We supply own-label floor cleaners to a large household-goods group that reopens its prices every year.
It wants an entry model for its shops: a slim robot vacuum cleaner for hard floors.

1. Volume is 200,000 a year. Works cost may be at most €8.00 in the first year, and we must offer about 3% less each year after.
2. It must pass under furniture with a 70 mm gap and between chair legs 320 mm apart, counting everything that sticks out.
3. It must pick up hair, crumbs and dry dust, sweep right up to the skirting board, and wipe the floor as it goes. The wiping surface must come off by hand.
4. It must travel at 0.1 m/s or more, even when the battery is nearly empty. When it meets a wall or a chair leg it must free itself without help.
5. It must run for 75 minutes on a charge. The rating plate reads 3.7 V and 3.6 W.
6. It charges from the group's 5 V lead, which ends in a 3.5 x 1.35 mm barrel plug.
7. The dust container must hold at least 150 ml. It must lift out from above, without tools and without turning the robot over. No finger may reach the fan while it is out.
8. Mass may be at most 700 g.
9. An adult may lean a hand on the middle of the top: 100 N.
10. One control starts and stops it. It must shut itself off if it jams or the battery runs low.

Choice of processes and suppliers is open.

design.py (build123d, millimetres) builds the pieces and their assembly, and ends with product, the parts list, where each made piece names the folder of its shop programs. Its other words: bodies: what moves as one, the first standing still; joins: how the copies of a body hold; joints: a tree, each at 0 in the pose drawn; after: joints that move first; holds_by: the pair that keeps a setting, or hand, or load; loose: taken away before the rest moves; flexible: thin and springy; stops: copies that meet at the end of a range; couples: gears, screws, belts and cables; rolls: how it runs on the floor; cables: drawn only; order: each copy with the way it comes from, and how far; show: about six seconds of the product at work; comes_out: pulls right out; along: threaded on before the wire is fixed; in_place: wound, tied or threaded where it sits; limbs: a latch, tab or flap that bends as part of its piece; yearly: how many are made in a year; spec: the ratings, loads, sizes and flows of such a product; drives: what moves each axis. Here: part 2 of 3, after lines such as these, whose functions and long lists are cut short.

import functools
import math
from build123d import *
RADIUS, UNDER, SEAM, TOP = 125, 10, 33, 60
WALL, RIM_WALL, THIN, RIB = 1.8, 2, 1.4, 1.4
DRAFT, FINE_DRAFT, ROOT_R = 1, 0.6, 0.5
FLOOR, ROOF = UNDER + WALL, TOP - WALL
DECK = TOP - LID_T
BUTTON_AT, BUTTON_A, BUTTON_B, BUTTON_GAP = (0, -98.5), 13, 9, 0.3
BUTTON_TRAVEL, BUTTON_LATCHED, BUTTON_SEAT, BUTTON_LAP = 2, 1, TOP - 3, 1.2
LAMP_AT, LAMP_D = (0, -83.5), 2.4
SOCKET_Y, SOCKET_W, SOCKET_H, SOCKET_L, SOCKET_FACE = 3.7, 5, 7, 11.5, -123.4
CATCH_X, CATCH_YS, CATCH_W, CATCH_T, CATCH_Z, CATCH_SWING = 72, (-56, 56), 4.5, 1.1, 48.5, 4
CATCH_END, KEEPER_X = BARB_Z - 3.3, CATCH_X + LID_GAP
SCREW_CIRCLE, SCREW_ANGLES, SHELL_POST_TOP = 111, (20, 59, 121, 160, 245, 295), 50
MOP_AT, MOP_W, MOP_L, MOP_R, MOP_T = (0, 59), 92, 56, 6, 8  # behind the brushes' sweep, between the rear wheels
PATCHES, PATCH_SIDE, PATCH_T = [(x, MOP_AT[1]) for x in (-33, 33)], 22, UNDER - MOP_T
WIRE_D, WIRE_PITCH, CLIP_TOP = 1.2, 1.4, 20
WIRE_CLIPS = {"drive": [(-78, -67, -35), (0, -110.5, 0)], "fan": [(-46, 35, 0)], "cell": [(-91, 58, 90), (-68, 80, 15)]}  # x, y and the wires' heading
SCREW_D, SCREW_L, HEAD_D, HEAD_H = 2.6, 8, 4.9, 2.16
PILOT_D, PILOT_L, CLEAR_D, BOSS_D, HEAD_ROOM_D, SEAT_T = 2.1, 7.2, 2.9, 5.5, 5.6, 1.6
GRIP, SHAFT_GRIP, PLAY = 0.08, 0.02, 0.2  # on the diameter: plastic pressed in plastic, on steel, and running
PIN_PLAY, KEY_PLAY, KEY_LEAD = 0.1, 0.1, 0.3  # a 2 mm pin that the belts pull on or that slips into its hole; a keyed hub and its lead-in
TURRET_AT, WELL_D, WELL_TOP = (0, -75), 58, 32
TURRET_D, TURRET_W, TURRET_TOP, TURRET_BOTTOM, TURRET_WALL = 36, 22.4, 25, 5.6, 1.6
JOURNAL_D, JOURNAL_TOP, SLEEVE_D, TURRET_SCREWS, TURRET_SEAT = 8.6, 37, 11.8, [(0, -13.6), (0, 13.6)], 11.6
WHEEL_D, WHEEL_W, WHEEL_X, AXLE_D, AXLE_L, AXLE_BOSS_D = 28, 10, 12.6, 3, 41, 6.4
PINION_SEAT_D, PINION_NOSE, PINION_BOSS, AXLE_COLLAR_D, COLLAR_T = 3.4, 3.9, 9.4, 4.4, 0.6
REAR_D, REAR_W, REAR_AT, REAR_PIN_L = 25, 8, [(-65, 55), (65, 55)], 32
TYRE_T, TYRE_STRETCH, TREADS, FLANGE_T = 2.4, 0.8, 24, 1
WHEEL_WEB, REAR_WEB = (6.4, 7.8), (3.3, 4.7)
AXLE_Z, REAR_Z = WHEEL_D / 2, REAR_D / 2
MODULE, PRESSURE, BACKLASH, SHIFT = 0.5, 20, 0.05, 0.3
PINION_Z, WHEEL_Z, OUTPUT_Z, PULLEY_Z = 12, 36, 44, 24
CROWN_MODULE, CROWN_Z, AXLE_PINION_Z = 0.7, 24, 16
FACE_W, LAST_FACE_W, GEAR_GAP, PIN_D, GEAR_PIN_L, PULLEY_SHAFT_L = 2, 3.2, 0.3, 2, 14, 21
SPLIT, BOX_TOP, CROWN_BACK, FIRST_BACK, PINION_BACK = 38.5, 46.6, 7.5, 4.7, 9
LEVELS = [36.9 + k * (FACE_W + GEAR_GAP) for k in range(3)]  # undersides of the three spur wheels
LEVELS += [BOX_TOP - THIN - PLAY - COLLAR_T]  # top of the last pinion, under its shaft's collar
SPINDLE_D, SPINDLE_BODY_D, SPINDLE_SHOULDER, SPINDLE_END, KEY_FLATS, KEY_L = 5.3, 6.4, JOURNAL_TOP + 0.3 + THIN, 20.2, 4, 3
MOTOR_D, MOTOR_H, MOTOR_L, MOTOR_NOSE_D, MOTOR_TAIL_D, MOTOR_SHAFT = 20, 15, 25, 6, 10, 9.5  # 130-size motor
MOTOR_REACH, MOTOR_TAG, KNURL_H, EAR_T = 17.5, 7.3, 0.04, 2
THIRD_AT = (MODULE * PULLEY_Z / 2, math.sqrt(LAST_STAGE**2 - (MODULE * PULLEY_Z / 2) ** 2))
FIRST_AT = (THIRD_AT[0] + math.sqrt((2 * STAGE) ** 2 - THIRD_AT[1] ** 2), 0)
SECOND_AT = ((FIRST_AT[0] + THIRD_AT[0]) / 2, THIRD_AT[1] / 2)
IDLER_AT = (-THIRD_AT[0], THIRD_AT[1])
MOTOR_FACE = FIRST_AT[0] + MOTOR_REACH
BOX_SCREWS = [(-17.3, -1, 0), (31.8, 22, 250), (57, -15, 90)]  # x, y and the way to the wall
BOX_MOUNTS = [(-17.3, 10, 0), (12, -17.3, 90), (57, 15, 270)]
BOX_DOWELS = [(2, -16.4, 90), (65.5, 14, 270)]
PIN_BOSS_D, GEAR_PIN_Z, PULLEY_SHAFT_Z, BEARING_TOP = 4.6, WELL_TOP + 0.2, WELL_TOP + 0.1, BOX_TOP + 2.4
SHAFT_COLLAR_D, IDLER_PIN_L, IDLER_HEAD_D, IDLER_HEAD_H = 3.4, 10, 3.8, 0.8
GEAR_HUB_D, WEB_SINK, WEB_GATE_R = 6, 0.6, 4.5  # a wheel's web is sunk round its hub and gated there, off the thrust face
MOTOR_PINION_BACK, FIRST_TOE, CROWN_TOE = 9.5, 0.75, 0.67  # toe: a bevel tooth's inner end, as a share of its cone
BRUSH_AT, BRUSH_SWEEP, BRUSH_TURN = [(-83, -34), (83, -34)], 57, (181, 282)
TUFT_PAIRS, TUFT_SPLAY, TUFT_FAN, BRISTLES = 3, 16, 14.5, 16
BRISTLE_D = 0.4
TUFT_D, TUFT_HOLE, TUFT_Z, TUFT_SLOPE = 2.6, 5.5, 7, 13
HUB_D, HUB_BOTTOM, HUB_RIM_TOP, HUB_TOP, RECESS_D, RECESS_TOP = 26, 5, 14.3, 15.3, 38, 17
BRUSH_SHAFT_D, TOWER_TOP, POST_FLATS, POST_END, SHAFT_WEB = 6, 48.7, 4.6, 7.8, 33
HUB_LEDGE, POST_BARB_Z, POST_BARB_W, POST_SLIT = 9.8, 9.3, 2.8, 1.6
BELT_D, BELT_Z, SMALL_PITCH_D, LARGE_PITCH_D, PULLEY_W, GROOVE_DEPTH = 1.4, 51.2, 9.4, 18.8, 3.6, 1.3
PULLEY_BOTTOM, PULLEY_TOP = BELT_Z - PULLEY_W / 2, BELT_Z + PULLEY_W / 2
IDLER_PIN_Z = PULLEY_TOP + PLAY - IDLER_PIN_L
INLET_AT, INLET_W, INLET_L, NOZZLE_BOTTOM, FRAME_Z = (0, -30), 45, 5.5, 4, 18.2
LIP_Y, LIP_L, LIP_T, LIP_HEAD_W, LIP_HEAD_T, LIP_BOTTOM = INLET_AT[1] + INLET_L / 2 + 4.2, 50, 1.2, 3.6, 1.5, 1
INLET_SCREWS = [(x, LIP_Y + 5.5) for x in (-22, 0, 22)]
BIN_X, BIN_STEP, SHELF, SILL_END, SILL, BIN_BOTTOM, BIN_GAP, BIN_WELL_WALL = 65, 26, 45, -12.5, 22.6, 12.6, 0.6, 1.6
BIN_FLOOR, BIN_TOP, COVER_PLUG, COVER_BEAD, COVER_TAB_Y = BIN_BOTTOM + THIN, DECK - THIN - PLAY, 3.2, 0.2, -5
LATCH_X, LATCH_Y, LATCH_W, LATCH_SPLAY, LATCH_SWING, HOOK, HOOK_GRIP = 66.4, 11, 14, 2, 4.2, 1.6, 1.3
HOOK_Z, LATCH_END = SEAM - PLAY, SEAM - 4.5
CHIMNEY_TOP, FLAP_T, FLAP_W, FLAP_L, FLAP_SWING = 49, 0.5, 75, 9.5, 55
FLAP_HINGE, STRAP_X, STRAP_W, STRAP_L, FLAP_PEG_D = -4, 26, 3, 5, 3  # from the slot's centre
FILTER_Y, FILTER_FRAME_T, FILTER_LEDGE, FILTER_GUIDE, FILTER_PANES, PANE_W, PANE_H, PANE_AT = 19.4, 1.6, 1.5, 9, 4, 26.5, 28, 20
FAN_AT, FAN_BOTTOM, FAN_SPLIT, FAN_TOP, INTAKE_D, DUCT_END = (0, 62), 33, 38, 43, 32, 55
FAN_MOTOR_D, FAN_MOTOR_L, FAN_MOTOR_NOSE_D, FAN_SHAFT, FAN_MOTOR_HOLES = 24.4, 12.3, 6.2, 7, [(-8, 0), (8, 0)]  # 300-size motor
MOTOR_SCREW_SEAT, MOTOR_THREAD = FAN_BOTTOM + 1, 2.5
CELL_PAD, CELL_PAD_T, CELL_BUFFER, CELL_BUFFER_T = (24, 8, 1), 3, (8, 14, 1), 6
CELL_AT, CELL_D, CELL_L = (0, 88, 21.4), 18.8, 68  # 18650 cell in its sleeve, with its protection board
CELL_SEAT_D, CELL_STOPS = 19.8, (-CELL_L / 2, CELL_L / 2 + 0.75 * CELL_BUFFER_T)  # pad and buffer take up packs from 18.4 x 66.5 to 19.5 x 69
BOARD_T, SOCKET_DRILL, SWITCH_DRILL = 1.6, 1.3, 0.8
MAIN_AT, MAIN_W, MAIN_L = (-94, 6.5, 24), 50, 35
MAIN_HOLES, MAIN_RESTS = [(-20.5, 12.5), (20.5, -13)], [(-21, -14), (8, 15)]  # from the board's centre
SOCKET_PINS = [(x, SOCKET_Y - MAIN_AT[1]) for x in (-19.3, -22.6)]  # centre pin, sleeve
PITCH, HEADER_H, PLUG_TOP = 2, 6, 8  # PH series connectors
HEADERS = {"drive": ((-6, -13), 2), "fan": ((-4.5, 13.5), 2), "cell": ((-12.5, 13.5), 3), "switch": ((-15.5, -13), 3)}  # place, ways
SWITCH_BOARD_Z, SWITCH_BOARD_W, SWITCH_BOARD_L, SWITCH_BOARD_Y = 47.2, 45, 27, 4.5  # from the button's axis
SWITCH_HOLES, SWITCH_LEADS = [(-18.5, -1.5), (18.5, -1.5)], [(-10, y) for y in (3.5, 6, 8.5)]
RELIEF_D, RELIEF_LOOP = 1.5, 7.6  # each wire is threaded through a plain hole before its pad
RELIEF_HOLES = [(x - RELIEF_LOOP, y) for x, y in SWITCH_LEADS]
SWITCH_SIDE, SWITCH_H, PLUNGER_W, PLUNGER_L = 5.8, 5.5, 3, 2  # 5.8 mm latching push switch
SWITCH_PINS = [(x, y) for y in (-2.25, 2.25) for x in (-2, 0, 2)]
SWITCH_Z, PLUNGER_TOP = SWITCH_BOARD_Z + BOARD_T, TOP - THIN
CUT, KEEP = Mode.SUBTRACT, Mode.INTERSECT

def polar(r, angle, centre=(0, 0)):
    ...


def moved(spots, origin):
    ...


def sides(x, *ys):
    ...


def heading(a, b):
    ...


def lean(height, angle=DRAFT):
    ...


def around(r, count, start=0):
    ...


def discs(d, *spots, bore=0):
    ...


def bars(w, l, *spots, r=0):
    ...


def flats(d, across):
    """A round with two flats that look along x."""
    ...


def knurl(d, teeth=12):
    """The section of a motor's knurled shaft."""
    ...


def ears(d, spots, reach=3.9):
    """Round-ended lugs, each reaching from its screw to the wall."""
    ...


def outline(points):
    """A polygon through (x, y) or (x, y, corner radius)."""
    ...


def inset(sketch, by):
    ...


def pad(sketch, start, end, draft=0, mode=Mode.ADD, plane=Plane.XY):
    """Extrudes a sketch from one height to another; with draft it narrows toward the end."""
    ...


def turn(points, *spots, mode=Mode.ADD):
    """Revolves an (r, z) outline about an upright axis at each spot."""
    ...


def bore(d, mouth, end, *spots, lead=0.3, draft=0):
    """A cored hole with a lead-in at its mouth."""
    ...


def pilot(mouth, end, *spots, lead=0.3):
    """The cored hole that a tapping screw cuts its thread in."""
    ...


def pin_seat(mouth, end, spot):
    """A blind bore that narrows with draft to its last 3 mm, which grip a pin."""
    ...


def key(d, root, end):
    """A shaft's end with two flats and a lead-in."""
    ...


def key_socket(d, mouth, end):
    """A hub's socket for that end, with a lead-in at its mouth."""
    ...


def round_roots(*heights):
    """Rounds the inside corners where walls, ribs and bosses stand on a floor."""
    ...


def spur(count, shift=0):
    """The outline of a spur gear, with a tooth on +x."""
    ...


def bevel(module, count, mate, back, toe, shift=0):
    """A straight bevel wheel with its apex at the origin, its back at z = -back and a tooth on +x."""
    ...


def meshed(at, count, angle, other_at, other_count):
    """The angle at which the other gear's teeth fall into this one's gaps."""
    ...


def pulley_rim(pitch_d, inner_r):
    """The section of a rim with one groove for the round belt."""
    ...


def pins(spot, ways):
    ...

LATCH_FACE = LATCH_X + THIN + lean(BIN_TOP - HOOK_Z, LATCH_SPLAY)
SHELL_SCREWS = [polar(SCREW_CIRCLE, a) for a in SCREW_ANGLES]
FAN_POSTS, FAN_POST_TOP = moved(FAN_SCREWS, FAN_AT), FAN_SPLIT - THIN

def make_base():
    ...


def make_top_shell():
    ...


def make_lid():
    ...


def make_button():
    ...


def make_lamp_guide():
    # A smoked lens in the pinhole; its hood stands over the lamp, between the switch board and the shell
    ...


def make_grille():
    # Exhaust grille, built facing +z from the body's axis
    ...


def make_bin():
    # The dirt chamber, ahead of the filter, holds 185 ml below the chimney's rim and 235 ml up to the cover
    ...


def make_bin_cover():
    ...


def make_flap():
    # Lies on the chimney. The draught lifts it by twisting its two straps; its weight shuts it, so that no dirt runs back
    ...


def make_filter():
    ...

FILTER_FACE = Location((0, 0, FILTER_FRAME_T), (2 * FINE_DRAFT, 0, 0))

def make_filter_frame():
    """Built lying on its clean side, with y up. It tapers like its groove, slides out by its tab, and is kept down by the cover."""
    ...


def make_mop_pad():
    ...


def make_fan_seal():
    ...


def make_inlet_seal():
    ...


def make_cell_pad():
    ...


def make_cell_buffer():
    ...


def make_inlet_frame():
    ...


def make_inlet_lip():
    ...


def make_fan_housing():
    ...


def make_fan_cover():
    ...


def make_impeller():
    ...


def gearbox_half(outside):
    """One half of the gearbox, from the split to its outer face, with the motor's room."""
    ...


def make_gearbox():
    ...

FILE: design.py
def make_gearbox_cover():
    # The train is built in the upturned cover, which alone sets the gears' centres
    ceiling, pin_top = BOX_TOP - THIN, GEAR_PIN_Z + GEAR_PIN_L
    with BuildPart() as p:
        gearbox_half(BOX_TOP)
        pad(ears(BOSS_D + 0.2, BOX_SCREWS + BOX_MOUNTS), SPLIT, SPLIT + EAR_T)
        pad(discs(CLEAR_D, *BOX_SCREWS, *BOX_MOUNTS), SPLIT, SPLIT + EAR_T, mode=CUT)
        bore(PIN_D + PIN_PLAY, SPLIT, SPLIT + EAR_T, *BOX_DOWELS)
        # Each gear pin is pressed home in a blind boss
        for spot, end in ((FIRST_AT, LEVELS[1] + 0.2), (SECOND_AT, LEVELS[2] + 0.2)):
            pad(discs(PIN_BOSS_D, spot), ceiling, end, DRAFT)
            pad(discs(PIN_BOSS_D, spot), BOX_TOP, pin_top + 1.2, DRAFT)
            pin_seat(end, pin_top, spot)
        # The pulley shaft's bearing and the idler pin's boss reach up into their gears, near the belts' pull
        pad(discs(PIN_BOSS_D, THIRD_AT, IDLER_AT), BOX_TOP, BEARING_TOP, DRAFT)
        bore(PIN_D + PIN_PLAY, ceiling, BEARING_TOP, THIRD_AT, lead=0.2)
        pad(discs(PIN_BOSS_D - 0.2, IDLER_AT), ceiling, IDLER_PIN_Z - 1.2, DRAFT)
        pin_seat(BEARING_TOP, IDLER_PIN_Z, IDLER_AT)
        bore(SPINDLE_D + PLAY, ceiling, BOX_TOP)
    return p.part


def make_motor_pinion():
    back = MOTOR_PINION_BACK
    with BuildPart() as p:
        bevel(MODULE, PINION_Z, WHEEL_Z, back, FIRST_TOE, SHIFT)
        pad(discs(4.6), -back, -back - 3)
        # The shaft's end stops in the blind bore and sets the mesh
        bore(PIN_D - SHAFT_GRIP, -back - 3, MOTOR_SHAFT - MOTOR_REACH)
    return p.part


def make_first_gear():
    """Bevel wheel and pinion; the origin is on the motor's axis."""
    with BuildPart() as p:
        bevel(MODULE, WHEEL_Z, PINION_Z, FIRST_BACK, FIRST_TOE, -SHIFT)
        pad(discs(12, bore=GEAR_HUB_D), -FIRST_BACK, WEB_SINK - FIRST_BACK, mode=CUT)
        pad(spur(PINION_Z, SHIFT), -FIRST_BACK + 1, LEVELS[1] - SPLIT)
        bore(PIN_D + PLAY, -FIRST_BACK, LEVELS[1] - SPLIT)
    return p.part


def cluster(bore_d, height):
    with BuildPart() as p:
        pad(spur(WHEEL_Z, -SHIFT), 0, FACE_W)
        pad(discs(14, bore=GEAR_HUB_D), 0, WEB_SINK, mode=CUT)
        pad(spur(PINION_Z, SHIFT), FACE_W, height)
        bore(bore_d, 0, height)
    return p.part


def make_second_gear():
    return cluster(PIN_D + PLAY, LEVELS[2] - LEVELS[0])


def make_third_gear():
    return cluster(PIN_D - SHAFT_GRIP, LEVELS[3] - LEVELS[1])


SPINDLE_KEY_D = SPINDLE_D - 2 * lean(SPINDLE_SHOULDER - SPINDLE_END - KEY_L, FINE_DRAFT)


def make_output_gear():
    """The last wheel, moulded with the upright spindle."""
    top, key_top = LEVELS[2] + LAST_FACE_W, SPINDLE_END + KEY_L
    with BuildPart() as p:
        pad(spur(OUTPUT_Z, -SHIFT), LEVELS[2], top)
        pad(discs(18, bore=8), top - 1.4, top, mode=CUT)
        pad(discs(SPINDLE_D), top, BOX_TOP)
        pad(discs(SPINDLE_BODY_D), LEVELS[2], SPINDLE_SHOULDER, FINE_DRAFT)
        pad(discs(SPINDLE_D), SPINDLE_SHOULDER, key_top, FINE_DRAFT)
        key(SPINDLE_KEY_D, key_top, SPINDLE_END)
        pad(discs(2.9), BOX_TOP, SPINDLE_END + PILOT_L + 3, FINE_DRAFT, CUT)
        pilot(SPINDLE_END, SPINDLE_END + PILOT_L + 2, lead=0.2)
    return p.part


def pulley_gear():
    """A gear under a small pulley, hollowed for the cover's boss."""
    pad(spur(PULLEY_Z), BOX_TOP + 0.3, PULLEY_BOTTOM)
    turn(pulley_rim(SMALL_PITCH_D, 0))
    pad(discs(7), BOX_TOP + 0.3, BEARING_TOP + 0.1, DRAFT, CUT)


def make_pulley_gear():
    end = PULLEY_SHAFT_Z + PULLEY_SHAFT_L
    with BuildPart() as p:
        pulley_gear()
        # The shaft's end stops in the blind bore
        pad(discs(PIN_BOSS_D), PULLEY_TOP, end + 1.2, DRAFT)
        bore(PIN_D - SHAFT_GRIP, BEARING_TOP + 0.1, end)
    return p.part


def make_idler_gear():
    with BuildPart() as p:
        pulley_gear()
        bore(PIN_D + PIN_PLAY, PULLEY_TOP, BEARING_TOP, lead=0.2)
    return p.part


def rod_section(d, length, end=0.3):
    return [(0, 0), (d / 2 - end, 0), (d / 2, end), (d / 2, length - end), (d / 2 - end, length), (0, length)]


def rod(d, length, end=0.3):
    with BuildPart() as p:
        turn(rod_section(d, length, end))
    return p.part


def collar_section(shank_d, collar_d, z):
    return [(shank_d / 2, z), (collar_d / 2, z), (collar_d / 2, z + COLLAR_T)]


def pulley_shaft_section():
    """The third gear is pressed up to the collar from below, the pulley gear on from above."""
    plain, collar = rod_section(PIN_D, PULLEY_SHAFT_L), LEVELS[3] - PULLEY_SHAFT_Z
    return [*plain[:3], *collar_section(PIN_D, SHAFT_COLLAR_D, collar), (PIN_D / 2, collar + COLLAR_T), *plain[3:]]


def make_pulley_shaft():
    with BuildPart() as p:
        turn(pulley_shaft_section())
    return p.part


def idler_pin_section():
    """Its tip stops in the cover's blind boss, which leaves the idler free under the head."""
    head, top = IDLER_HEAD_D / 2, IDLER_PIN_L + IDLER_HEAD_H
    return [*rod_section(PIN_D, IDLER_PIN_L)[:3], (PIN_D / 2, IDLER_PIN_L), (head, IDLER_PIN_L), (head, top - 0.3), (head - 0.3, top), (0, top)]


def make_idler_pin():
    with BuildPart() as p:
        turn(idler_pin_section())
    return p.part


# ---- Turret and wheels. Journal, crown and axle bearings are greased at assembly

def make_crown_gear():
    """Built teeth up, with its origin on the axle."""
    socket, end = AXLE_Z - SPINDLE_END, AXLE_Z - SPINDLE_END - KEY_L
    with BuildPart() as p:
        bevel(CROWN_MODULE, CROWN_Z, AXLE_PINION_Z, CROWN_BACK, CROWN_TOE)
        pad(discs(8.4), -CROWN_BACK, end)
        key_socket(SPINDLE_KEY_D, end, socket)
        pad(discs(CLEAR_D), socket, 0, mode=CUT)
    return p.part


def make_axle_pinion():
    with BuildPart() as p:
        bevel(CROWN_MODULE, AXLE_PINION_Z, CROWN_Z, PINION_BACK, CROWN_TOE)
        # The hub stops on the axle's collar; the boss behind it takes the thrust and keeps the teeth off the wall
        pad(discs(PINION_SEAT_D + 2.2), -PINION_BACK + 1, -PINION_NOSE)
        pad(discs(PINION_SEAT_D + 2.2), -PINION_BACK, -PINION_BOSS)
        bore(PINION_SEAT_D - SHAFT_GRIP, -PINION_NOSE, -PINION_BOSS, lead=0.2)
    return p.part


def axle_section():
    """The pinion's seat is thicker than the wheels', so the pinion passes their knurl freely."""
    plain, seat, collar = rod_section(AXLE_D, AXLE_L), AXLE_L / 2 - PINION_BACK, AXLE_L / 2 - PINION_NOSE
    return [*plain[:3], (AXLE_D / 2, seat), (PINION_SEAT_D / 2, seat + 0.5), *collar_section(PINION_SEAT_D, AXLE_COLLAR_D, collar), (AXLE_D / 2, collar + COLLAR_T), *plain[3:]]


def make_axle():
    with BuildPart() as p:
        turn(axle_section())
    return p.part


def axle_bearings(mode):
    pad(discs(AXLE_D + PLAY, (0, AXLE_Z)), -WHEEL_X - 1, WHEEL_X + 1, mode=mode, plane=Plane.YZ)


def turret_half(outside):
    """One half of the turret's case, from the axle to its outer face."""
    plan = flats(TURRET_D, TURRET_W)
    pad(plan, AXLE_Z, outside, DRAFT)
    # Bosses lengthen the bearings to the wheels' hubs
    with BuildSketch() as boss:
        add(discs(AXLE_BOSS_D, (0, AXLE_Z)))
        add(bars(AXLE_BOSS_D, abs(outside - AXLE_Z), (0, (AXLE_Z + outside) / 2)), mode=KEEP)
    pad(boss.sketch, PLAY - WHEEL_X, WHEEL_X - PLAY, plane=Plane.YZ)
    pad(inset(plan, TURRET_WALL), AXLE_Z, outside - math.copysign(TURRET_WALL, outside - AXLE_Z), DRAFT, CUT)
    axle_bearings(CUT)


TURRET_LUGS = [(x, y, math.copysign(90, y)) for x, y in TURRET_SCREWS]


def make_turret():
    ceiling, neck = TURRET_TOP - TURRET_WALL, JOURNAL_D / 2 - lean(JOURNAL_TOP - TURRET_TOP, FINE_DRAFT)
    with BuildPart() as p:
        turret_half(TURRET_TOP)
        turn([(0, TURRET_TOP), (JOURNAL_D / 2, TURRET_TOP), (neck, JOURNAL_TOP - 0.4), (neck - 0.4, JOURNAL_TOP), (0, JOURNAL_TOP)])
        pad(discs(SPINDLE_D + PLAY), JOURNAL_TOP, ceiling, FINE_DRAFT, CUT)
        pad(ears(BOSS_D + 0.2, TURRET_LUGS, 3.4), ceiling, AXLE_Z, FINE_DRAFT)
        round_roots(ceiling)
        pad(discs(4.4, *TURRET_SCREWS), AXLE_Z, AXLE_Z - 1)
        pilot(AXLE_Z - 1, ceiling, *TURRET_SCREWS, lead=0.2)
    return p.part


def make_turret_cover():
    with BuildPart() as p:
        turret_half(TURRET_BOTTOM)
        pad(discs(HEAD_ROOM_D + 2.6, *TURRET_SCREWS), TURRET_BOTTOM + 1, AXLE_Z, DRAFT)
        round_roots(TURRET_BOTTOM + TURRET_WALL)
        pad(discs(HEAD_ROOM_D, *TURRET_SCREWS), TURRET_BOTTOM, TURRET_SEAT, DRAFT, CUT)
        pad(discs(CLEAR_D, *TURRET_SCREWS), TURRET_SEAT, AXLE_Z, mode=CUT)
        bore(4.4 + PLAY, AXLE_Z, AXLE_Z - 1, *TURRET_SCREWS)
    return p.part


def wheel(d, width, boss_d, boss, web):
    """A hollow wheel from z = 0 to its flange at z = width; boss and web: their (start, end)."""
    rim, seat = d / 2 - TYRE_T, width - FLANGE_T
    slope = lean(seat, FINE_DRAFT)
    turn([(0, boss[0]), (boss_d / 2 - 0.1, boss[0]), (boss_d / 2, web[0]), (rim - slope - THIN, web[0]), (rim - slope - THIN + 0.1, 0), (rim - slope - 0.3, 0), (rim - slope, 0.5),
          (rim, seat), (rim + 1, seat), (rim + 1, width), (rim - THIN, width), (rim - THIN - 0.1, web[1]), (boss_d / 2, web[1]), (boss_d / 2 - 0.1, boss[1]), (0, boss[1])])
    round_roots(*web)


def make_drive_wheel():
    with BuildPart() as p:
        wheel(WHEEL_D, WHEEL_W, 6, (0, 9.6), WHEEL_WEB)
        pad(bars(8.2, 1.1, *around(6.6, 4)), WHEEL_WEB[0], 2, FINE_DRAFT)
        # The axle's end stops in the blind bore and sets the track
        bore(AXLE_D - SHAFT_GRIP, 0, AXLE_L / 2 - WHEEL_X)
    return p.part


def make_rear_wheel():
    with BuildPart() as p:
        wheel(REAR_D, REAR_W, 5, (-1.4, REAR_W + 1.4), REAR_WEB)
        bore(PIN_D + PLAY, -1.4, REAR_W + 1.4)
    return p.part


def tyre(d, width):
    """Drawn at its free bore, which the wheel stretches."""
    tread, seat = d / 2, width - FLANGE_T
    inner = tread - TYRE_T - TYRE_STRETCH / 2
    with BuildPart() as p:
        with BuildSketch(Plane.XZ):
            with BuildLine():
                Polyline((tread - 0.8, seat), (inner, seat), (inner - lean(seat, FINE_DRAFT), 0), (tread - 0.8, 0))
                ThreePointArc((tread - 0.8, 0), (tread, seat / 2), (tread - 0.8, seat))
            make_face()
        revolve()
        for face in (0, seat):
            pad(bars(2, 1.1, *around(tread + 0.3, TREADS, 180 / TREADS)), face, seat / 2, DRAFT, CUT)
    return p.part


def make_drive_tyre():
    return tyre(WHEEL_D, WHEEL_W)


def make_rear_tyre():
    return tyre(REAR_D, REAR_W)


# ---- Side brushes

KEY_START = TOWER_TOP + 0.2
KEY_D = BRUSH_SHAFT_D - 2 * lean(KEY_START - RECESS_TOP + 0.3, FINE_DRAFT)
TUFTS = [Rot(0, 0, k * 360 / TUFT_PAIRS + way * TUFT_SPLAY) * Plane((HUB_D / 2, 0, TUFT_Z), x_dir=(0, 1, 0), z_dir=(1, 0, -lean(1, TUFT_SLOPE))).location
         for k in range(TUFT_PAIRS) for way in (-1, 1)]


def make_brush_shaft():
    # Split square post with two barbs, collar, greased journal and the pulley's key
    collar, face = RECESS_TOP - 0.3, POST_FLATS / 2
    barb = [(face - 0.1, HUB_LEDGE + 0.1), (face + 0.3, POST_BARB_Z), (face - 0.3, POST_END + 0.3)]
    with BuildPart() as p:
        pad(bars(POST_FLATS, POST_FLATS, r=0.6), HUB_TOP, POST_END, FINE_DRAFT)
        chamfer(p.edges().group_by(Axis.Z)[0], 0.3)
        pad(outline(barb + [(-x, z) for x, z in barb[::-1]]), -POST_BARB_W / 2, POST_BARB_W / 2, plane=Plane.XZ)
        pad(bars(POST_SLIT, 2 * POST_FLATS), POST_END, HUB_TOP - 0.5, FINE_DRAFT, CUT)
        pad(discs(10), HUB_TOP, collar)
        pad(discs(BRUSH_SHAFT_D), collar, KEY_START, FINE_DRAFT)
        key(KEY_D, KEY_START, KEY_START + KEY_L)
        pad(discs(2.6), POST_END, SHAFT_WEB - 1, FINE_DRAFT, CUT)
        pilot(KEY_START + KEY_L, SHAFT_WEB + 1, lead=0.2)
    return p.part


def make_brush_pulley():
    # Rim, web, four ribs and a keyed hub
    inner = (LARGE_PITCH_D - BELT_D) / 2 - 1.2
    with BuildPart() as p:
        turn(pulley_rim(LARGE_PITCH_D, inner))
        pad(discs(2 * inner + 1), PULLEY_BOTTOM, PULLEY_BOTTOM + 1.2)
        pad(bars(2 * inner + 1, 1, (0, 0, 0), (0, 0, 90)), PULLEY_BOTTOM, PULLEY_TOP - 0.4)
        pad(discs(8), KEY_START, PULLEY_TOP)
        round_roots(PULLEY_BOTTOM + 1.2)
        key_socket(KEY_D, KEY_START, KEY_START + KEY_L)
        pad(discs(CLEAR_D), KEY_START, PULLEY_TOP, mode=CUT)
    return p.part


def brush_hub_blank():
    # The hub as moulded, before its tuft holes are drilled
    rim, floor = HUB_D / 2, HUB_BOTTOM + THIN
    with BuildPart() as p:
        turn([(0, HUB_LEDGE), (3.4, HUB_LEDGE), (3.5, HUB_BOTTOM), (rim - 0.15, HUB_BOTTOM, 0.6), (rim, HUB_RIM_TOP), (rim - THIN, HUB_RIM_TOP),
              (rim - THIN - 0.15, floor), (4.7, floor), (4.5, HUB_TOP), (0, HUB_TOP)])
        lugs = [(*polar(9.1, a), a) for k in range(TUFT_PAIRS) for a in (k * 360 / TUFT_PAIRS - TUFT_SPLAY, k * 360 / TUFT_PAIRS + TUFT_SPLAY)]
        for plan in (bars(6.2, TUFT_D + 1.5, *lugs), bars(3.2, 2.4, *around(8.6, TUFT_PAIRS))):
            pad(plan, floor, TUFT_Z + 3.2, DRAFT)
        pad(bars(POST_FLATS + 0.15, POST_FLATS + 0.15, r=0.5), HUB_TOP, HUB_LEDGE, FINE_DRAFT, CUT)
    return p.part


def make_brush_hub():
    with BuildPart() as p:
        add(brush_hub_blank())
        with Locations(*TUFTS):
            Cylinder(TUFT_D / 2, 2 * TUFT_HOLE, mode=CUT)
    return p.part


def make_tuft():
    """A bundle of nylon bristles that fans out from its root along +z. Its tips, 3 mm lower when free, are bent up by the floor."""
    reach, drop = BRUSH_SWEEP - HUB_D / 2, TUFT_Z - BRISTLE_D / 2 - 0.05
    with BuildPart() as p:
        pad(discs(TUFT_D + 2 * GRIP), -TUFT_HOLE + 0.9, 0.6)
        for k in range(BRISTLES):
            spread = 2 * k / (BRISTLES - 1) - 1
            root, (ahead, aside) = (0.8 * spread, 0.44 * (k % 4 - 1.5), 0.4), polar(reach, TUFT_FAN * spread)
            tip = Vector(root[0] + aside, -drop, ahead).rotate(Axis.X, -TUFT_SLOPE)
            with BuildLine() as path:
                TangentArc(root, tip, tangent=(aside, 0, ahead))
            with BuildSketch(Plane(root, z_dir=(aside, 0, ahead))):
                Circle(BRISTLE_D / 2)
            sweep(path=path.line)
    return p.part


PULLEY_GEARS = moved([IDLER_AT, THIRD_AT], TURRET_AT)


def make_belt():
    # As stretched by 5% over its pulleys, the small one at the origin and the large one on +x
    span, small, large = math.dist(PULLEY_GEARS[1], BRUSH_AT[1]), SMALL_PITCH_D / 2, LARGE_PITCH_D / 2
    leave = 90 + math.degrees(math.asin((large - small) / span))
    with BuildPart() as p:
        with BuildLine() as path:
            Line(polar(small, -leave), polar(large, -leave, (span, 0)))
            CenterArc((span, 0), large, -leave, 2 * leave)
            Line(polar(large, leave, (span, 0)), polar(small, leave))
            CenterArc((0, 0), small, leave, 360 - 2 * leave)
        loop = path.wire()
        with BuildSketch(Plane(loop @ 0, z_dir=loop % 0)):
            Circle(BELT_D / 2)
        sweep(path=loop)
    return p.part


# ---- Boards and bought parts

def make_main_board():
    with BuildPart() as p:
        pad(bars(MAIN_W, MAIN_L, r=2), 0, BOARD_T)
        pad(discs(CLEAR_D, *MAIN_HOLES), 0, BOARD_T, mode=CUT)
        pad(discs(SOCKET_DRILL, *SOCKET_PINS), 0, BOARD_T, mode=CUT)
        pad(discs(0.75, *[pin for spot, ways in HEADERS.values() for pin in pins(spot, ways)]), 0, BOARD_T, mode=CUT)
    return p.part


def make_switch_board():
    with BuildPart() as p:
        pad(bars(SWITCH_BOARD_W, SWITCH_BOARD_L, (0, SWITCH_BOARD_Y), r=2), 0, BOARD_T)
        pad(discs(CLEAR_D, *SWITCH_HOLES), 0, BOARD_T, mode=CUT)
        pad(discs(SWITCH_DRILL, *SWITCH_PINS, *SWITCH_LEADS), 0, BOARD_T, mode=CUT)
        pad(discs(RELIEF_D, *RELIEF_HOLES), 0, BOARD_T, mode=CUT)
    return p.part


def make_socket():
    """Takes a 3.5 x 1.35 barrel plug; built in the main board's frame, on its top face."""
    face, axis = SOCKET_FACE - MAIN_AT[0], (SOCKET_PINS[0][1], SOCKET_H / 2)
    with BuildPart() as p:
        pad(bars(SOCKET_W, SOCKET_H, axis), face, face + SOCKET_L, plane=Plane.YZ)
        pad(discs(3.8, axis), face, face + 9, mode=CUT, plane=Plane.YZ)
        pad(discs(1.3, axis), face + 1.5, face + 9, plane=Plane.YZ)
        pad(bars(0.3, 1, *SOCKET_PINS), 0, -3)
    return p.part


def make_header(ways):
    width = PITCH * ways + 1.9
    with BuildPart() as p:
        pad(bars(width, 4.5, (0, -0.55)), 0, HEADER_H)
        pad(bars(width - 1, 3.5, (0, -0.55)), 1.5, HEADER_H, mode=CUT)
        pad(bars(1.2, 1, (0, 1.5)), 1.5, HEADER_H, mode=CUT)
        pad(discs(0.6, *pins((0, 0), ways)), -3.2, 5)
    return p.part


def make_plug(ways):
    width = PITCH * ways + 1.9
    with BuildPart() as p:
        pad(bars(width - 1, 3.5, (0, -0.55)), 1.5, HEADER_H)
        pad(bars(1.1, 1, (0, 1.2)), 2.5, HEADER_H)
        pad(bars(width, 4.5, (0, -0.55)), HEADER_H, PLUG_TOP)
        pad(discs(0.6, *pins((0, 0), ways)), 1.5, 5.2, mode=CUT)
    return p.part


def make_switch():
    with BuildPart() as p:
        pad(bars(SWITCH_SIDE, SWITCH_SIDE), 0, SWITCH_H)
        pad(bars(PLUNGER_W + 0.1, PLUNGER_L + 0.1), 1, SWITCH_H, mode=CUT)
        pad(discs(0.6, *SWITCH_PINS), 0, -3)
    return p.part


def make_switch_plunger():
    with BuildPart() as p:
        pad(bars(PLUNGER_W, PLUNGER_L), 1 + BUTTON_TRAVEL, PLUNGER_TOP - SWITCH_Z)
    return p.part


def make_drive_motor():
    with BuildPart() as p:
        pad(flats(MOTOR_D, MOTOR_H), -MOTOR_L, 0)
        pad(discs(MOTOR_NOSE_D), 0, 1.6)
        pad(discs(MOTOR_TAIL_D), -MOTOR_L, -MOTOR_L - 2)
        pad(bars(2, 0.4, (0, -MOTOR_TAG), (0, MOTOR_TAG)), -MOTOR_L, -MOTOR_L - 4)
        pad(discs(PIN_D + 0.05), -MOTOR_L, 1.6, mode=CUT)
    return p.part


def make_drive_motor_shaft():
    with BuildPart() as p:
        pad(discs(PIN_D), -MOTOR_L, MOTOR_SHAFT - 5)
        pad(knurl(PIN_D), MOTOR_SHAFT - 5, MOTOR_SHAFT)
    return p.part


def make_capacitor():
    """Ceramic disc across the drive motor's tags, built in the motor's frame."""
    z = -MOTOR_L - 3.2
    with BuildPart() as p:
        pad(discs(5, (2, 0)), z - 0.9, z + 0.9)
        pad(discs(0.5, (0, z)), 0.2 - MOTOR_TAG, MOTOR_TAG - 0.2, plane=Plane.XZ)
    return p.part


def make_fan_motor():
    with BuildPart() as p:
        pad(discs(FAN_MOTOR_D), -FAN_MOTOR_L, 0)
        pad(discs(FAN_MOTOR_NOSE_D), 0, THIN)
        pad(bars(0.4, 2, (-9, -1.5), (-9, 1.5)), -FAN_MOTOR_L, -FAN_MOTOR_L - 2.5)
        pad(discs(PIN_D + 0.05), 1 - FAN_MOTOR_L, THIN, mode=CUT)
        pad(discs(2, *FAN_MOTOR_HOLES), -MOTOR_THREAD, 0, mode=CUT)
    return p.part


def make_fan_motor_shaft():
    with BuildPart() as p:
        pad(discs(PIN_D), 1 - FAN_MOTOR_L, FAN_SHAFT - 4.5)
        pad(knurl(PIN_D), FAN_SHAFT - 4.5, FAN_SHAFT)
    return p.part


def make_cell():
    return rod(CELL_D, CELL_L, 0.5)


def make_hook_patch():
    with BuildPart() as p:
        pad(bars(PATCH_SIDE, PATCH_SIDE, r=1), -PATCH_T, 0)
    return p.part


def pan_screw(d, length, head_d, head_h, point):
    with BuildPart() as p:
        turn([(0, -length), (d / 2 - point * 0.5, -length), (d / 2, point - length), (d / 2, 0), (head_d / 2, 0), (head_d / 2, head_h, head_h * 0.6), (0, head_h)])
        pad(bars(d, d / 4, (0, 0, 0), (0, 0, 90)), head_h * 0.4, head_h, mode=CUT)
    return p.part


def make_screw():
    return pan_screw(SCREW_D, SCREW_L, HEAD_D, HEAD_H, 2.08)


def make_motor_screw():
    return pan_screw(2, 3, 4, 1.6, 0.3)


# ---- Places

def at(spot, z=0, angle=0):
    return Location((spot[0], spot[1], z), angle)


def along_x(x, y, z, way=1):
    """Lays a piece's z along x, with its own x pointing up."""
    return Plane((x, y, z), x_dir=(0, 0, 1), z_dir=(way, 0, 0)).location


FLIP = Rot(180, 0, 0)
GEARBOX, FAN, MAIN_TOP = at(TURRET_AT), at(FAN_AT), at(MAIN_AT, MAIN_AT[2] + BOARD_T)
FILTER = Location((0, FILTER_Y, BIN_FLOOR + 0.02), (90 - FINE_DRAFT, 0, 0))
MOTOR = GEARBOX * along_x(MOTOR_FACE, 0, SPLIT, -1)
SECOND_TURN = meshed(FIRST_AT, PINION_Z, 0, SECOND_AT, WHEEL_Z)
THIRD_TURN = meshed(SECOND_AT, PINION_Z, SECOND_TURN, THIRD_AT, WHEEL_Z)
OUTPUT_TURN = meshed(THIRD_AT, PINION_Z, THIRD_TURN, (0, 0), OUTPUT_Z)
AXLE_TURN = (180 + CROWN_Z * OUTPUT_TURN) / AXLE_PINION_Z
CROWN_SEAT = AXLE_Z + CROWN_TOE * (CROWN_MODULE * AXLE_PINION_Z / 2 + 1.25 * CROWN_MODULE * CROWN_Z / math.hypot(CROWN_Z, AXLE_PINION_Z))
BRUSHES = [at(spot, 0, angle) for spot, angle in zip(BRUSH_AT, BRUSH_TURN)]
DRIVE_WHEELS = [GEARBOX * along_x(way * WHEEL_X, 0, AXLE_Z, way) for way in (-1, 1)]
REAR_WHEELS = [along_x(x - math.copysign(REAR_W / 2, x), y, REAR_Z, math.copysign(1, x)) for x, y in REAR_AT]
CONNECTORS = {ways: [MAIN_TOP * at(spot) for spot, n in HEADERS.values() if n == ways] for ways in (2, 3)}

if __name__ == "__main__":
    screw, tuft, belt, patch, motor_screw = make_screw(), make_tuft(), make_belt(), make_hook_patch(), make_motor_screw()
    drive_wheel, drive_tyre, rear_wheel, rear_tyre = make_drive_wheel(), make_drive_tyre(), make_rear_wheel(), make_rear_tyre()
    brush_shaft, brush_pulley, brush_hub = make_brush_shaft(), make_brush_pulley(), make_brush_hub()
    gear_pin, wheel_pin = rod(PIN_D, GEAR_PIN_L, 0.2), rod(PIN_D, REAR_PIN_L, 0.2)
    header, plug = {n: make_header(n) for n in CONNECTORS}, {n: make_plug(n) for n in CONNECTORS}
    assembly = Compound(children=[
        make_base(),  # Base-1
        make_top_shell(),  # Top shell-1
        make_lid(),  # Lid-1
        at(BUTTON_AT) * make_button(),  # Button-1
        at(LAMP_AT) * make_lamp_guide(),  # Lamp guide-1
        Location((0, 0, SEAM), (-90, 0, 0)) * make_grille(),  # Grille-1
        *[at(spot, SHELL_POST_TOP - SEAT_T) * FLIP * screw for spot in SHELL_SCREWS],  # Shell screw
        *[at(spot, UNDER) * patch for spot in PATCHES],  # Hook patch
        at(MOP_AT) * make_mop_pad(),  # Mop pad-1
        make_bin(),  # Bin-1
        make_flap(),  # Flap-1
        make_bin_cover(),  # Bin cover-1
        FILTER * FILTER_FACE * Pos(0, PANE_AT) * make_filter(),  # Filter-1
        FILTER * make_filter_frame(),  # Filter frame-1
        make_inlet_frame(),  # Inlet frame-1
        Pos(0, LIP_Y) * make_inlet_lip(),  # Inlet lip-1
        at(INLET_AT, FRAME_Z + SEAT_T) * make_inlet_seal(),  # Inlet seal-1
        *[at(spot, FRAME_Z + SEAT_T) * screw for spot in INLET_SCREWS],  # Inlet screw
        FAN * make_fan_housing(),  # Fan housing-1
        FAN * make_fan_cover(),  # Fan cover-1
        FAN * make_impeller(),  # Impeller-1
        at(FAN_AT, FAN_BOTTOM) * make_fan_motor(),  # Fan motor-1
        at(FAN_AT, FAN_BOTTOM) * make_fan_motor_shaft(),  # Fan motor shaft-1
        *[FAN * at(spot, MOTOR_SCREW_SEAT) * motor_screw for spot in FAN_MOTOR_HOLES],  # Fan motor screw
        *[at(spot, FAN_SPLIT + THIN) * screw for spot in FAN_POSTS],  # Fan screw
        at(FAN_AT, FAN_TOP) * make_fan_seal(),  # Fan seal-1
        GEARBOX * make_gearbox(),  # Gearbox-1
        GEARBOX * make_gearbox_cover(),  # Gearbox cover-1
        *[GEARBOX * at(spot, SPLIT + EAR_T) * screw for spot in BOX_SCREWS + BOX_MOUNTS],  # Gearbox screw
        MOTOR * make_drive_motor(),  # Drive motor-1
        MOTOR * make_drive_motor_shaft(),  # Drive motor shaft-1
        MOTOR * make_capacitor(),  # Capacitor-1

        MOTOR * Location((0, 0, MOTOR_REACH), 180 / PINION_Z) * make_motor_pinion(),  # Motor pinion-1
        *[GEARBOX * at(spot, GEAR_PIN_Z) * gear_pin for spot in (FIRST_AT, SECOND_AT)],  # Gear pin
        GEARBOX * at(FIRST_AT, SPLIT) * make_first_gear(),  # First gear-1
        GEARBOX * at(SECOND_AT, LEVELS[0], SECOND_TURN) * make_second_gear(),  # Second gear-1
        GEARBOX * at(THIRD_AT, LEVELS[1], THIRD_TURN) * make_third_gear(),  # Third gear-1
        GEARBOX * at(THIRD_AT, PULLEY_SHAFT_Z) * make_pulley_shaft(),  # Pulley shaft-1
        GEARBOX * Rot(0, 0, OUTPUT_TURN) * make_output_gear(),  # Output gear-1
        GEARBOX * at(THIRD_AT) * make_pulley_gear(),  # Pulley gear-1
        GEARBOX * at(IDLER_AT, 0, meshed(THIRD_AT, PULLEY_Z, 0, IDLER_AT, PULLEY_Z)) * make_idler_gear(),  # Idler gear-1
        GEARBOX * at(IDLER_AT, IDLER_PIN_Z) * make_idler_pin(),  # Idler pin-1
        GEARBOX * make_turret(),  # Turret-1
        GEARBOX * make_turret_cover(),  # Turret cover-1
        *[GEARBOX * at(spot, TURRET_SEAT) * FLIP * screw for spot in TURRET_SCREWS],  # Turret screw
        at(TURRET_AT, AXLE_Z, OUTPUT_TURN) * FLIP * make_crown_gear(),  # Crown gear-1
        at(TURRET_AT, CROWN_SEAT) * FLIP * screw,  # Crown screw-1
        GEARBOX * along_x(-AXLE_L / 2, 0, AXLE_Z) * make_axle(),  # Axle-1
        GEARBOX * along_x(0, 0, AXLE_Z) * Rot(0, 0, AXLE_TURN) * make_axle_pinion(),  # Axle pinion-1
        *[place * drive_wheel for place in DRIVE_WHEELS],  # Drive wheel
        *[place * drive_tyre for place in DRIVE_WHEELS],  # Drive tyre
        *[place * rear_wheel for place in REAR_WHEELS],  # Rear wheel
        *[place * rear_tyre for place in REAR_WHEELS],  # Rear tyre
        *[along_x(x - REAR_PIN_L / 2, y, REAR_Z) * wheel_pin for x, y in REAR_AT],  # Wheel pin
        *[place * brush_shaft for place in BRUSHES],  # Brush shaft
        *[place * brush_pulley for place in BRUSHES],  # Brush pulley
        *[at(spot, PULLEY_TOP) * screw for spot in BRUSH_AT],  # Pulley screw
        *[place * brush_hub for place in BRUSHES],  # Brush hub
        *[place * root * tuft for place in BRUSHES for root in TUFTS],  # Tuft
        *[at(small, BELT_Z, heading(small, large)) * belt for small, large in zip(PULLEY_GEARS, BRUSH_AT)],  # Belt
        along_x(-CELL_L / 2, *CELL_AT[1:]) * make_cell(),  # Cell-1
        Pos(10, CELL_AT[1], FAN_BOTTOM - CELL_PAD_T) * make_cell_pad(),  # Cell pad-1
        along_x(CELL_STOPS[1] + 0.05, CELL_AT[1], CELL_AT[2] - CELL_BUFFER[0] / 2, -1) * make_cell_buffer(),  # Cell buffer-1
        Pos(MAIN_AT) * make_main_board(),  # Main board-1
        MAIN_TOP * make_socket(),  # Charging socket-1
        *[place * header[2] for place in CONNECTORS[2]],  # Two-way header
        *[place * header[3] for place in CONNECTORS[3]],  # Three-way header
        *[place * plug[2] for place in CONNECTORS[2]],  # Two-way plug
        *[place * plug[3] for place in CONNECTORS[3]],  # Three-way plug
        at(BUTTON_AT, SWITCH_BOARD_Z) * make_switch_board(),  # Switch board-1
        at(BUTTON_AT, SWITCH_Z) * make_switch(),  # Switch-1
        at(BUTTON_AT, SWITCH_Z) * make_switch_plunger(),  # Switch plunger-1
        *[MAIN_TOP * at(spot) * screw for spot in MAIN_HOLES] + [at(spot, SWITCH_BOARD_Z) * FLIP * screw for spot in moved(SWITCH_HOLES, BUTTON_AT)],  # Board screw
    ])


# ---- Product

UP, DOWN, LEFT, RIGHT = [0, 0, 1], [0, 0, -1], [1, 0, 0], [-1, 0, 0]  # left and right are the robot's own
BLACK, WHITE, GREY, SMOKED, POM = "#3a3a3c plastic", "white plastic", "#9aa0ad plastic", "#1a0e0e plastic", "acetal (POM)"
DRIVE_MOTOR, FAN_MOTOR = "brushed DC motor 130, 3.7 V 1.3 W, 7200 rpm, knurled shaft", "brushed DC motor 300, 3.7 V 2.2 W, 10000 rpm, knurled shaft"
PUSH_SWITCH = "latching push switch 5.8 x 5.8, 2 mm travel, 30 V 0.1 A, with return spring"


def made(name, material, finish):
    return {name: {"folder": name.lower().replace(" ", "_"), "material": material, "finish": finish}}


def copies(name, first, last):
    return [f"{name}-{k}" for k in range(first, last + 1)]


def put(names, way=None, travel=40):
    names = [names] if isinstance(names, str) else names
    return {"put": names, "from": way, "travel": travel} if way else {"put": names}


def hinge(name, body, spot, z, axis=UP, on="frame"):
    return {"name": name, "type": "hinge", "on": on, "moves": body, "at": [*spot, z], "axis": axis}


def in_gearbox(spot):
    return moved([spot], TURRET_AT)[0]


def lead(header, colours, route, ends, side=1):
    """One wire for each way of a plug. They run side by side along the route, then each to its own end."""
    spot, ways = HEADERS[header]
    wires = []
    for k, (pin, colour, end) in enumerate(zip(moved(pins(spot, ways), MAIN_AT), colours, ends)):
        aside = side * (k - (ways - 1) / 2) * WIRE_PITCH
        points = [((*pin, MAIN_AT[2] + BOARD_T + PLUG_TOP), UP)]
        points += [(Vector(p) + Vector(way[1], -way[0], 0).normalized() * aside, way) for p, way in route]
        wires.append({"d": WIRE_D, "finish": f"{colour} plastic", "through": [["frame", list(p), list(way)] for p, way in points + end]})
    return wires


def clip(header, k):
    x, y, angle = WIRE_CLIPS[header][k]
    return (x, y, FLOOR + 2), (*polar(1, angle), 0)


def brush_copies(k):
    return [f"Brush hub-{k}", *copies("Tuft", 6 * k - 5, 6 * k)]


TAG_X = TURRET_AT[0] + MOTOR_FACE + MOTOR_L + 4
CATCHES = dict(zip(("front right catch", "front left catch", "rear right catch", "rear left catch"), sides(CATCH_X, *CATCH_YS)))
CATCHES_IN = {name: CATCH_SWING for name in CATCHES}
LATCHES = {"right latch": -1, "left latch": 1}
LATCHES_IN = {name: LATCH_SWING for name in LATCHES}

product = {
    "name": "Robot vacuum cleaner",
    "yearly": 200000,
    "pieces": {
        **made("Base", "ABS", BLACK), **made("Top shell", "ABS", BLACK), **made("Lid", "ABS", BLACK), **made("Button", "ABS", BLACK),
        **made("Lamp guide", "PC", SMOKED), **made("Grille", "ABS", BLACK),
        **made("Bin", "PP", GREY), **made("Bin cover", "PP", GREY), **made("Filter", "felt", "white felt"), **made("Filter frame", "ABS", GREY),
        **made("Flap", "silicone", "light grey rubber"), **made("Mop pad", "felt", "white felt"),
        **made("Inlet frame", "ABS", GREY), **made("Inlet lip", "TPE", "light grey rubber"),
        **made("Inlet seal", "foam", "black foam"), **made("Fan seal", "foam", "black foam"), **made("Cell pad", "foam", "black foam"), **made("Cell buffer", "foam", "black foam"),
        **made("Fan housing", "ABS", BLACK), **made("Fan cover", "ABS", BLACK), **made("Impeller", "ABS", BLACK),
        **made("Gearbox", "ABS", BLACK), **made("Gearbox cover", "ABS", BLACK),
        **made("Motor pinion", POM, WHITE), **made("First gear", "PA6", WHITE), **made("Second gear", POM, WHITE), **made("Third gear", "PA6", WHITE),
        **made("Output gear", POM, WHITE), **made("Pulley gear", POM, WHITE), **made("Idler gear", "PA6", WHITE),
        **made("Crown gear", POM, WHITE), **made("Axle pinion", "PA6", WHITE),
        **made("Pulley shaft", "cold-heading steel C10C", "nickel"), **made("Idler pin", "cold-heading steel C10C", "nickel"),
        **made("Axle", "cold-heading steel C10C", "nickel"),
        **made("Turret", "ABS", BLACK), **made("Turret cover", "ABS", BLACK),
        **made("Drive wheel", "ABS", BLACK), **made("Drive tyre", "TPE", "black rubber"), **made("Rear wheel", "PP", BLACK), **made("Rear tyre", "TPE", "black rubber"),
        **made("Brush shaft", POM, BLACK), **made("Brush pulley", POM, BLACK), **made("Brush hub", "PP", BLACK),
        **made("Main board", "FR4", "#d2b878 plastic"), **made("Switch board", "FR4", "#d2b878 plastic"),
        "Tuft": {"bought": "nylon bristle tuft 2.6 x 50", "material": "PA6", "finish": "black plastic", "grams": 0.14, "flexible": True},
        "Belt": {"bought": "round drive belt 1.4 x 198", "material": "TPU", "finish": "#e4e4e0 rubber", "grams": 0.4},
        "Hook patch": {"bought": "self-adhesive hook tape 22 x 22", "material": "PA6", "finish": "#c9cfdd plastic", "grams": 0.3},
        "Drive motor": {"bought": DRIVE_MOTOR, "finish": "zinc steel", "grams": 16},
        "Drive motor shaft": {"bought": DRIVE_MOTOR, "finish": "steel", "grams": 1},
        "Capacitor": {"bought": "ceramic disc capacitor 100 nF 50 V", "finish": "#d9772f plastic", "grams": 0.1},
        "Fan motor": {"bought": FAN_MOTOR, "finish": "zinc steel", "grams": 21,
                      "threads": [{"male": False, "d": 2, "pitch": 0.4, "from": [x, y, 0], "to": [x, y, -MOTOR_THREAD]} for x, y in FAN_MOTOR_HOLES]},
        "Fan motor shaft": {"bought": FAN_MOTOR, "finish": "steel", "grams": 0.5},
        "Cell": {"bought": "lithium-ion cell 18650, 3.7 V 1500 mAh, with 4 A protection board, NTC thermistor and three-wire lead", "finish": "#1769d0 plastic", "grams": 39},
        "Charging socket": {"bought": "DC socket 3.5 x 1.35 for boards, 5 V 1 A", "finish": "#0c0c0c plastic", "grams": 0.6},
        "Switch": {"bought": PUSH_SWITCH, "finish": GREY, "grams": 0.3},
        "Switch plunger": {"bought": PUSH_SWITCH, "finish": WHITE, "grams": 0.1},
        "Two-way header": {"bought": "JST B2B-PH-K header, 2 A", "finish": WHITE, "grams": 0.12},
        "Three-way header": {"bought": "JST B3B-PH-K header, 2 A", "finish": WHITE, "grams": 0.17},
        "Two-way plug": {"bought": "JST PHR-2 plug, 2 A", "finish": WHITE, "grams": 0.1},
        "Three-way plug": {"bought": "JST PHR-3 plug, 2 A", "finish": WHITE, "grams": 0.15},
        "Gear pin": {"bought": f"ISO2338 {PIN_D}x{GEAR_PIN_L}"},
        "Wheel pin": {"bought": f"ISO2338 {PIN_D}x{REAR_PIN_L}"},
        "Fan motor screw": {"bought": "ISO7045 M2x3"},  # ordered with a locking patch
        **{f"{job} screw": {"bought": f"TAPPING {SCREW_D}x{SCREW_L}"} for job in ("Shell", "Inlet", "Fan", "Gearbox", "Turret", "Crown", "Pulley", "Board")},
    },
    "bodies": {
        "frame": ["Base-1"],
        "turret": ["Turret-1", "Turret cover-1", "Turret screw-1", "Turret screw-2"],
        "axle": ["Axle-1", "Axle pinion-1", "Drive wheel-1", "Drive wheel-2", "Drive tyre-1", "Drive tyre-2"],
        "spindle": ["Output gear-1", "Crown gear-1", "Crown screw-1"],
        "third gear": ["Third gear-1", "Pulley shaft-1", "Pulley gear-1"],
        "second gear": ["Second gear-1"],
        "first gear": ["First gear-1"],
        "drive rotor": ["Drive motor shaft-1", "Motor pinion-1"],
        "idler": ["Idler gear-1"],
        **{f"{side} brush": [f"Brush shaft-{k}", f"Brush pulley-{k}", f"Pulley screw-{k}", *brush_copies(k)] for k, side in ((1, "right"), (2, "left"))},
        **{f"{side} rear wheel": [f"Rear wheel-{k}", f"Rear tyre-{k}"] for k, side in ((1, "right"), (2, "left"))},
        "fan": ["Fan motor shaft-1", "Impeller-1"],
        "button": ["Button-1", "Switch plunger-1"],
        "lid": ["Lid-1"],
        "bin": ["Bin-1", "Bin cover-1", "Flap-1", "Filter-1", "Filter frame-1"],
        "mop": ["Mop pad-1"],
    },
    "joins": [
        ["Button-1", "Switch plunger-1", "press"], ["Bin cover-1", "Bin-1", "snap"], ["Filter-1", "Filter frame-1", "glue"], ["Flap-1", "Bin-1", "press"],
        ["Inlet seal-1", "Inlet frame-1", "glue"], ["Fan seal-1", "Fan cover-1", "glue"], ["Cell pad-1", "Fan housing-1", "glue"], ["Cell buffer-1", "Base-1", "glue"],
        ["Impeller-1", "Fan motor shaft-1", "press"], ["Motor pinion-1", "Drive motor shaft-1", "press"], ["Capacitor-1", "Drive motor-1", "solder"],
        ["Third gear-1", "Pulley shaft-1", "press"], ["Pulley gear-1", "Pulley shaft-1", "press"], ["Axle pinion-1", "Axle-1", "press"], ["Idler pin-1", "Gearbox cover-1", "press"],
        ["Charging socket-1", "Main board-1", "solder"], ["Switch-1", "Switch board-1", "solder"],
        *[[f"{a}-{k}", b.format(k), how] for k in (1, 2) for a, b, how in (
            ("Gear pin", "Gearbox cover-1", "press"), ("Drive wheel", "Axle-1", "press"),
            ("Drive tyre", "Drive wheel-{}", "press"), ("Rear tyre", "Rear wheel-{}", "press"),
            ("Wheel pin", "Base-1", "snap"), ("Brush hub", "Brush shaft-{}", "snap"), ("Hook patch", "Base-1", "glue"),
            ("Two-way header", "Main board-1", "solder"), ("Three-way header", "Main board-1", "solder"),
            ("Two-way plug", "Two-way header-{}", "press"), ("Three-way plug", "Three-way header-{}", "press"))],
        # A wire anchor, driven in with each tuft, bites into the hub
        *[[tuft_name, f"Brush hub-{k}", "press"] for k in (1, 2) for tuft_name in brush_copies(k)[1:]],
    ],
    "joints": [
        # Spindle, turret and axle are a differential. On open floor the turret holds its course and the wheels make 1.5 turns to the spindle's one.
        # When the body is stopped and the pull passes about 1.2 N, one tyre slips and the turret swings round at about 40 rpm.
        # The turret runs in the gearbox's sleeve, but its angle is counted from the spindle
        hinge("spindle", "spindle", TURRET_AT, SPINDLE_SHOULDER),
        hinge("turret", "turret", TURRET_AT, TURRET_TOP, on="spindle"),
        hinge("axle", "axle", TURRET_AT, AXLE_Z, LEFT, on="turret"),
        hinge("third gear", "third gear", in_gearbox(THIRD_AT), LEVELS[1]),
        hinge("second gear", "second gear", in_gearbox(SECOND_AT), LEVELS[0]),
        hinge("first gear", "first gear", in_gearbox(FIRST_AT), SPLIT),
        hinge("drive rotor", "drive rotor", in_gearbox((MOTOR_FACE, 0)), SPLIT, LEFT),
        hinge("idler", "idler", in_gearbox(IDLER_AT), BELT_Z),
        hinge("right brush", "right brush", BRUSH_AT[0], RECESS_TOP),
        hinge("left brush", "left brush", BRUSH_AT[1], RECESS_TOP),
        hinge("right rear wheel", "right rear wheel", REAR_AT[0], REAR_Z, LEFT),
        hinge("left rear wheel", "left rear wheel", REAR_AT[1], REAR_Z, LEFT),
        hinge("fan", "fan", FAN_AT, FAN_BOTTOM),
        {"name": "button", "type": "slide", "on": "frame", "moves": "button", "at": [*BUTTON_AT, TOP], "axis": DOWN, "range": [0, BUTTON_TRAVEL], "holds_by": ["Switch-1", "Switch plunger-1"]},
        {"name": "lid", "type": "slide", "on": "frame", "moves": "lid", "at": [0, 0, TOP], "axis": UP, "range": [0, 90], "comes_out": True,
         "after": CATCHES_IN, "holds_by": "hand"},
        {"name": "bin", "type": "slide", "on": "frame", "moves": "bin", "at": [*FAN_AT, SHELF], "axis": UP, "range": [0, 50], "comes_out": True,
         "after": {**CATCHES_IN, "lid": 90, **LATCHES_IN}, "holds_by": "hand"},
        {"name": "mop", "type": "slide", "on": "frame", "moves": "mop", "at": [*MOP_AT, MOP_T], "axis": DOWN, "range": [0, 20], "loose": True},
    ],
    "limbs": [
        *[{"name": name, "of": "Lid-1", "box": [[x - 3, y - CATCH_W, CATCH_END - 1], [x + 3, y + CATCH_W, DECK - ROOT_R - 0.1]],
           "at": [x - math.copysign(CATCH_T / 2, x), y, DECK - ROOT_R], "axis": [0, math.copysign(1, x), 0], "range": [0, CATCH_SWING]} for name, (x, y) in CATCHES.items()],
        *[{"name": name, "of": "Bin-1", "box": [[way * LATCH_FACE - 4, LATCH_Y - LATCH_W, LATCH_END - 1], [way * LATCH_FACE + 4, LATCH_Y + LATCH_W, BIN_TOP - THIN - 0.8]],
           "at": [way * (LATCH_X + THIN / 2), LATCH_Y, BIN_TOP - THIN - 0.7], "axis": [0, way, 0], "range": [0, LATCH_SWING]} for name, way in LATCHES.items()],
        {"name": "flap", "of": "Flap-1", "box": [[-STRAP_X, INLET_AT[1] - FLAP_L, CHIMNEY_TOP - 1], [STRAP_X, INLET_AT[1] + FLAP_L, CHIMNEY_TOP + 1]],
         "at": [0, INLET_AT[1] + FLAP_HINGE, CHIMNEY_TOP], "axis": LEFT, "range": [0, FLAP_SWING]},
    ],
    "stops": [
        {"joint": "button", "at": 0, "between": ["Button-1", "Top shell-1"]},
        {"joint": "button", "at": BUTTON_TRAVEL, "between": ["Switch plunger-1", "Switch-1"]},
        {"joint": "lid", "at": 0, "between": ["Lid-1", "Top shell-1"]},
        {"joint": "bin", "at": 0, "between": ["Bin-1", "Top shell-1"]},
    ],
    "couples": [
        {"follows": "turret", "drive": "axle", "ratio": -AXLE_PINION_Z / CROWN_Z, "between": ["Crown gear-1", "Axle pinion-1"]},
        {"follows": "third gear", "drive": "spindle", "ratio": -OUTPUT_Z / PINION_Z, "between": ["Third gear-1", "Output gear-1"]},
        {"follows": "second gear", "drive": "third gear", "ratio": -WHEEL_Z / PINION_Z, "between": ["Second gear-1", "Third gear-1"]},
        {"follows": "first gear", "drive": "second gear", "ratio": -WHEEL_Z / PINION_Z, "between": ["First gear-1", "Second gear-1"]},
        {"follows": "drive rotor", "drive": "first gear", "ratio": WHEEL_Z / PINION_Z, "between": ["Motor pinion-1", "First gear-1"]},
        {"follows": "idler", "drive": "third gear", "ratio": -1, "between": ["Idler gear-1", "Pulley gear-1"]},
        {"follows": "right brush", "drive": "idler", "between": ["Brush pulley-1", "Idler gear-1"], "belt": "Belt-1"},
        {"follows": "left brush", "drive": "third gear", "between": ["Brush pulley-2", "Pulley gear-1"], "belt": "Belt-2"},
    ],
    # The drive motor gives 1 mN m at 7200 rpm and 3.5 at stall; brushes and belts take 0.4 of it. Through 99:1 at 62% that leaves 37 mN m at the spindle,
    # which needs 27 to swing the turret on tyres that grip with a friction of 1. The axle gets 24 mN m and 109 rpm, or 0.16 m/s.
    "drives": [
        {"joint": "spindle", "by": ["Drive motor-1", "Drive motor shaft-1"], "rated": 0.037, "peak": 0.19, "speed": 436},
        {"joint": "fan", "by": ["Fan motor-1", "Fan motor shaft-1"], "rated": 0.0012, "peak": 0.004, "speed": 60000},
    ],
    "rolls": {"along": [0, -1, 0], "driven_by": "axle",
              "wheels": [["axle", "Drive tyre-1", "Drive tyre-2"], ["right rear wheel", "Rear tyre-1"], ["left rear wheel", "Rear tyre-2"]]},
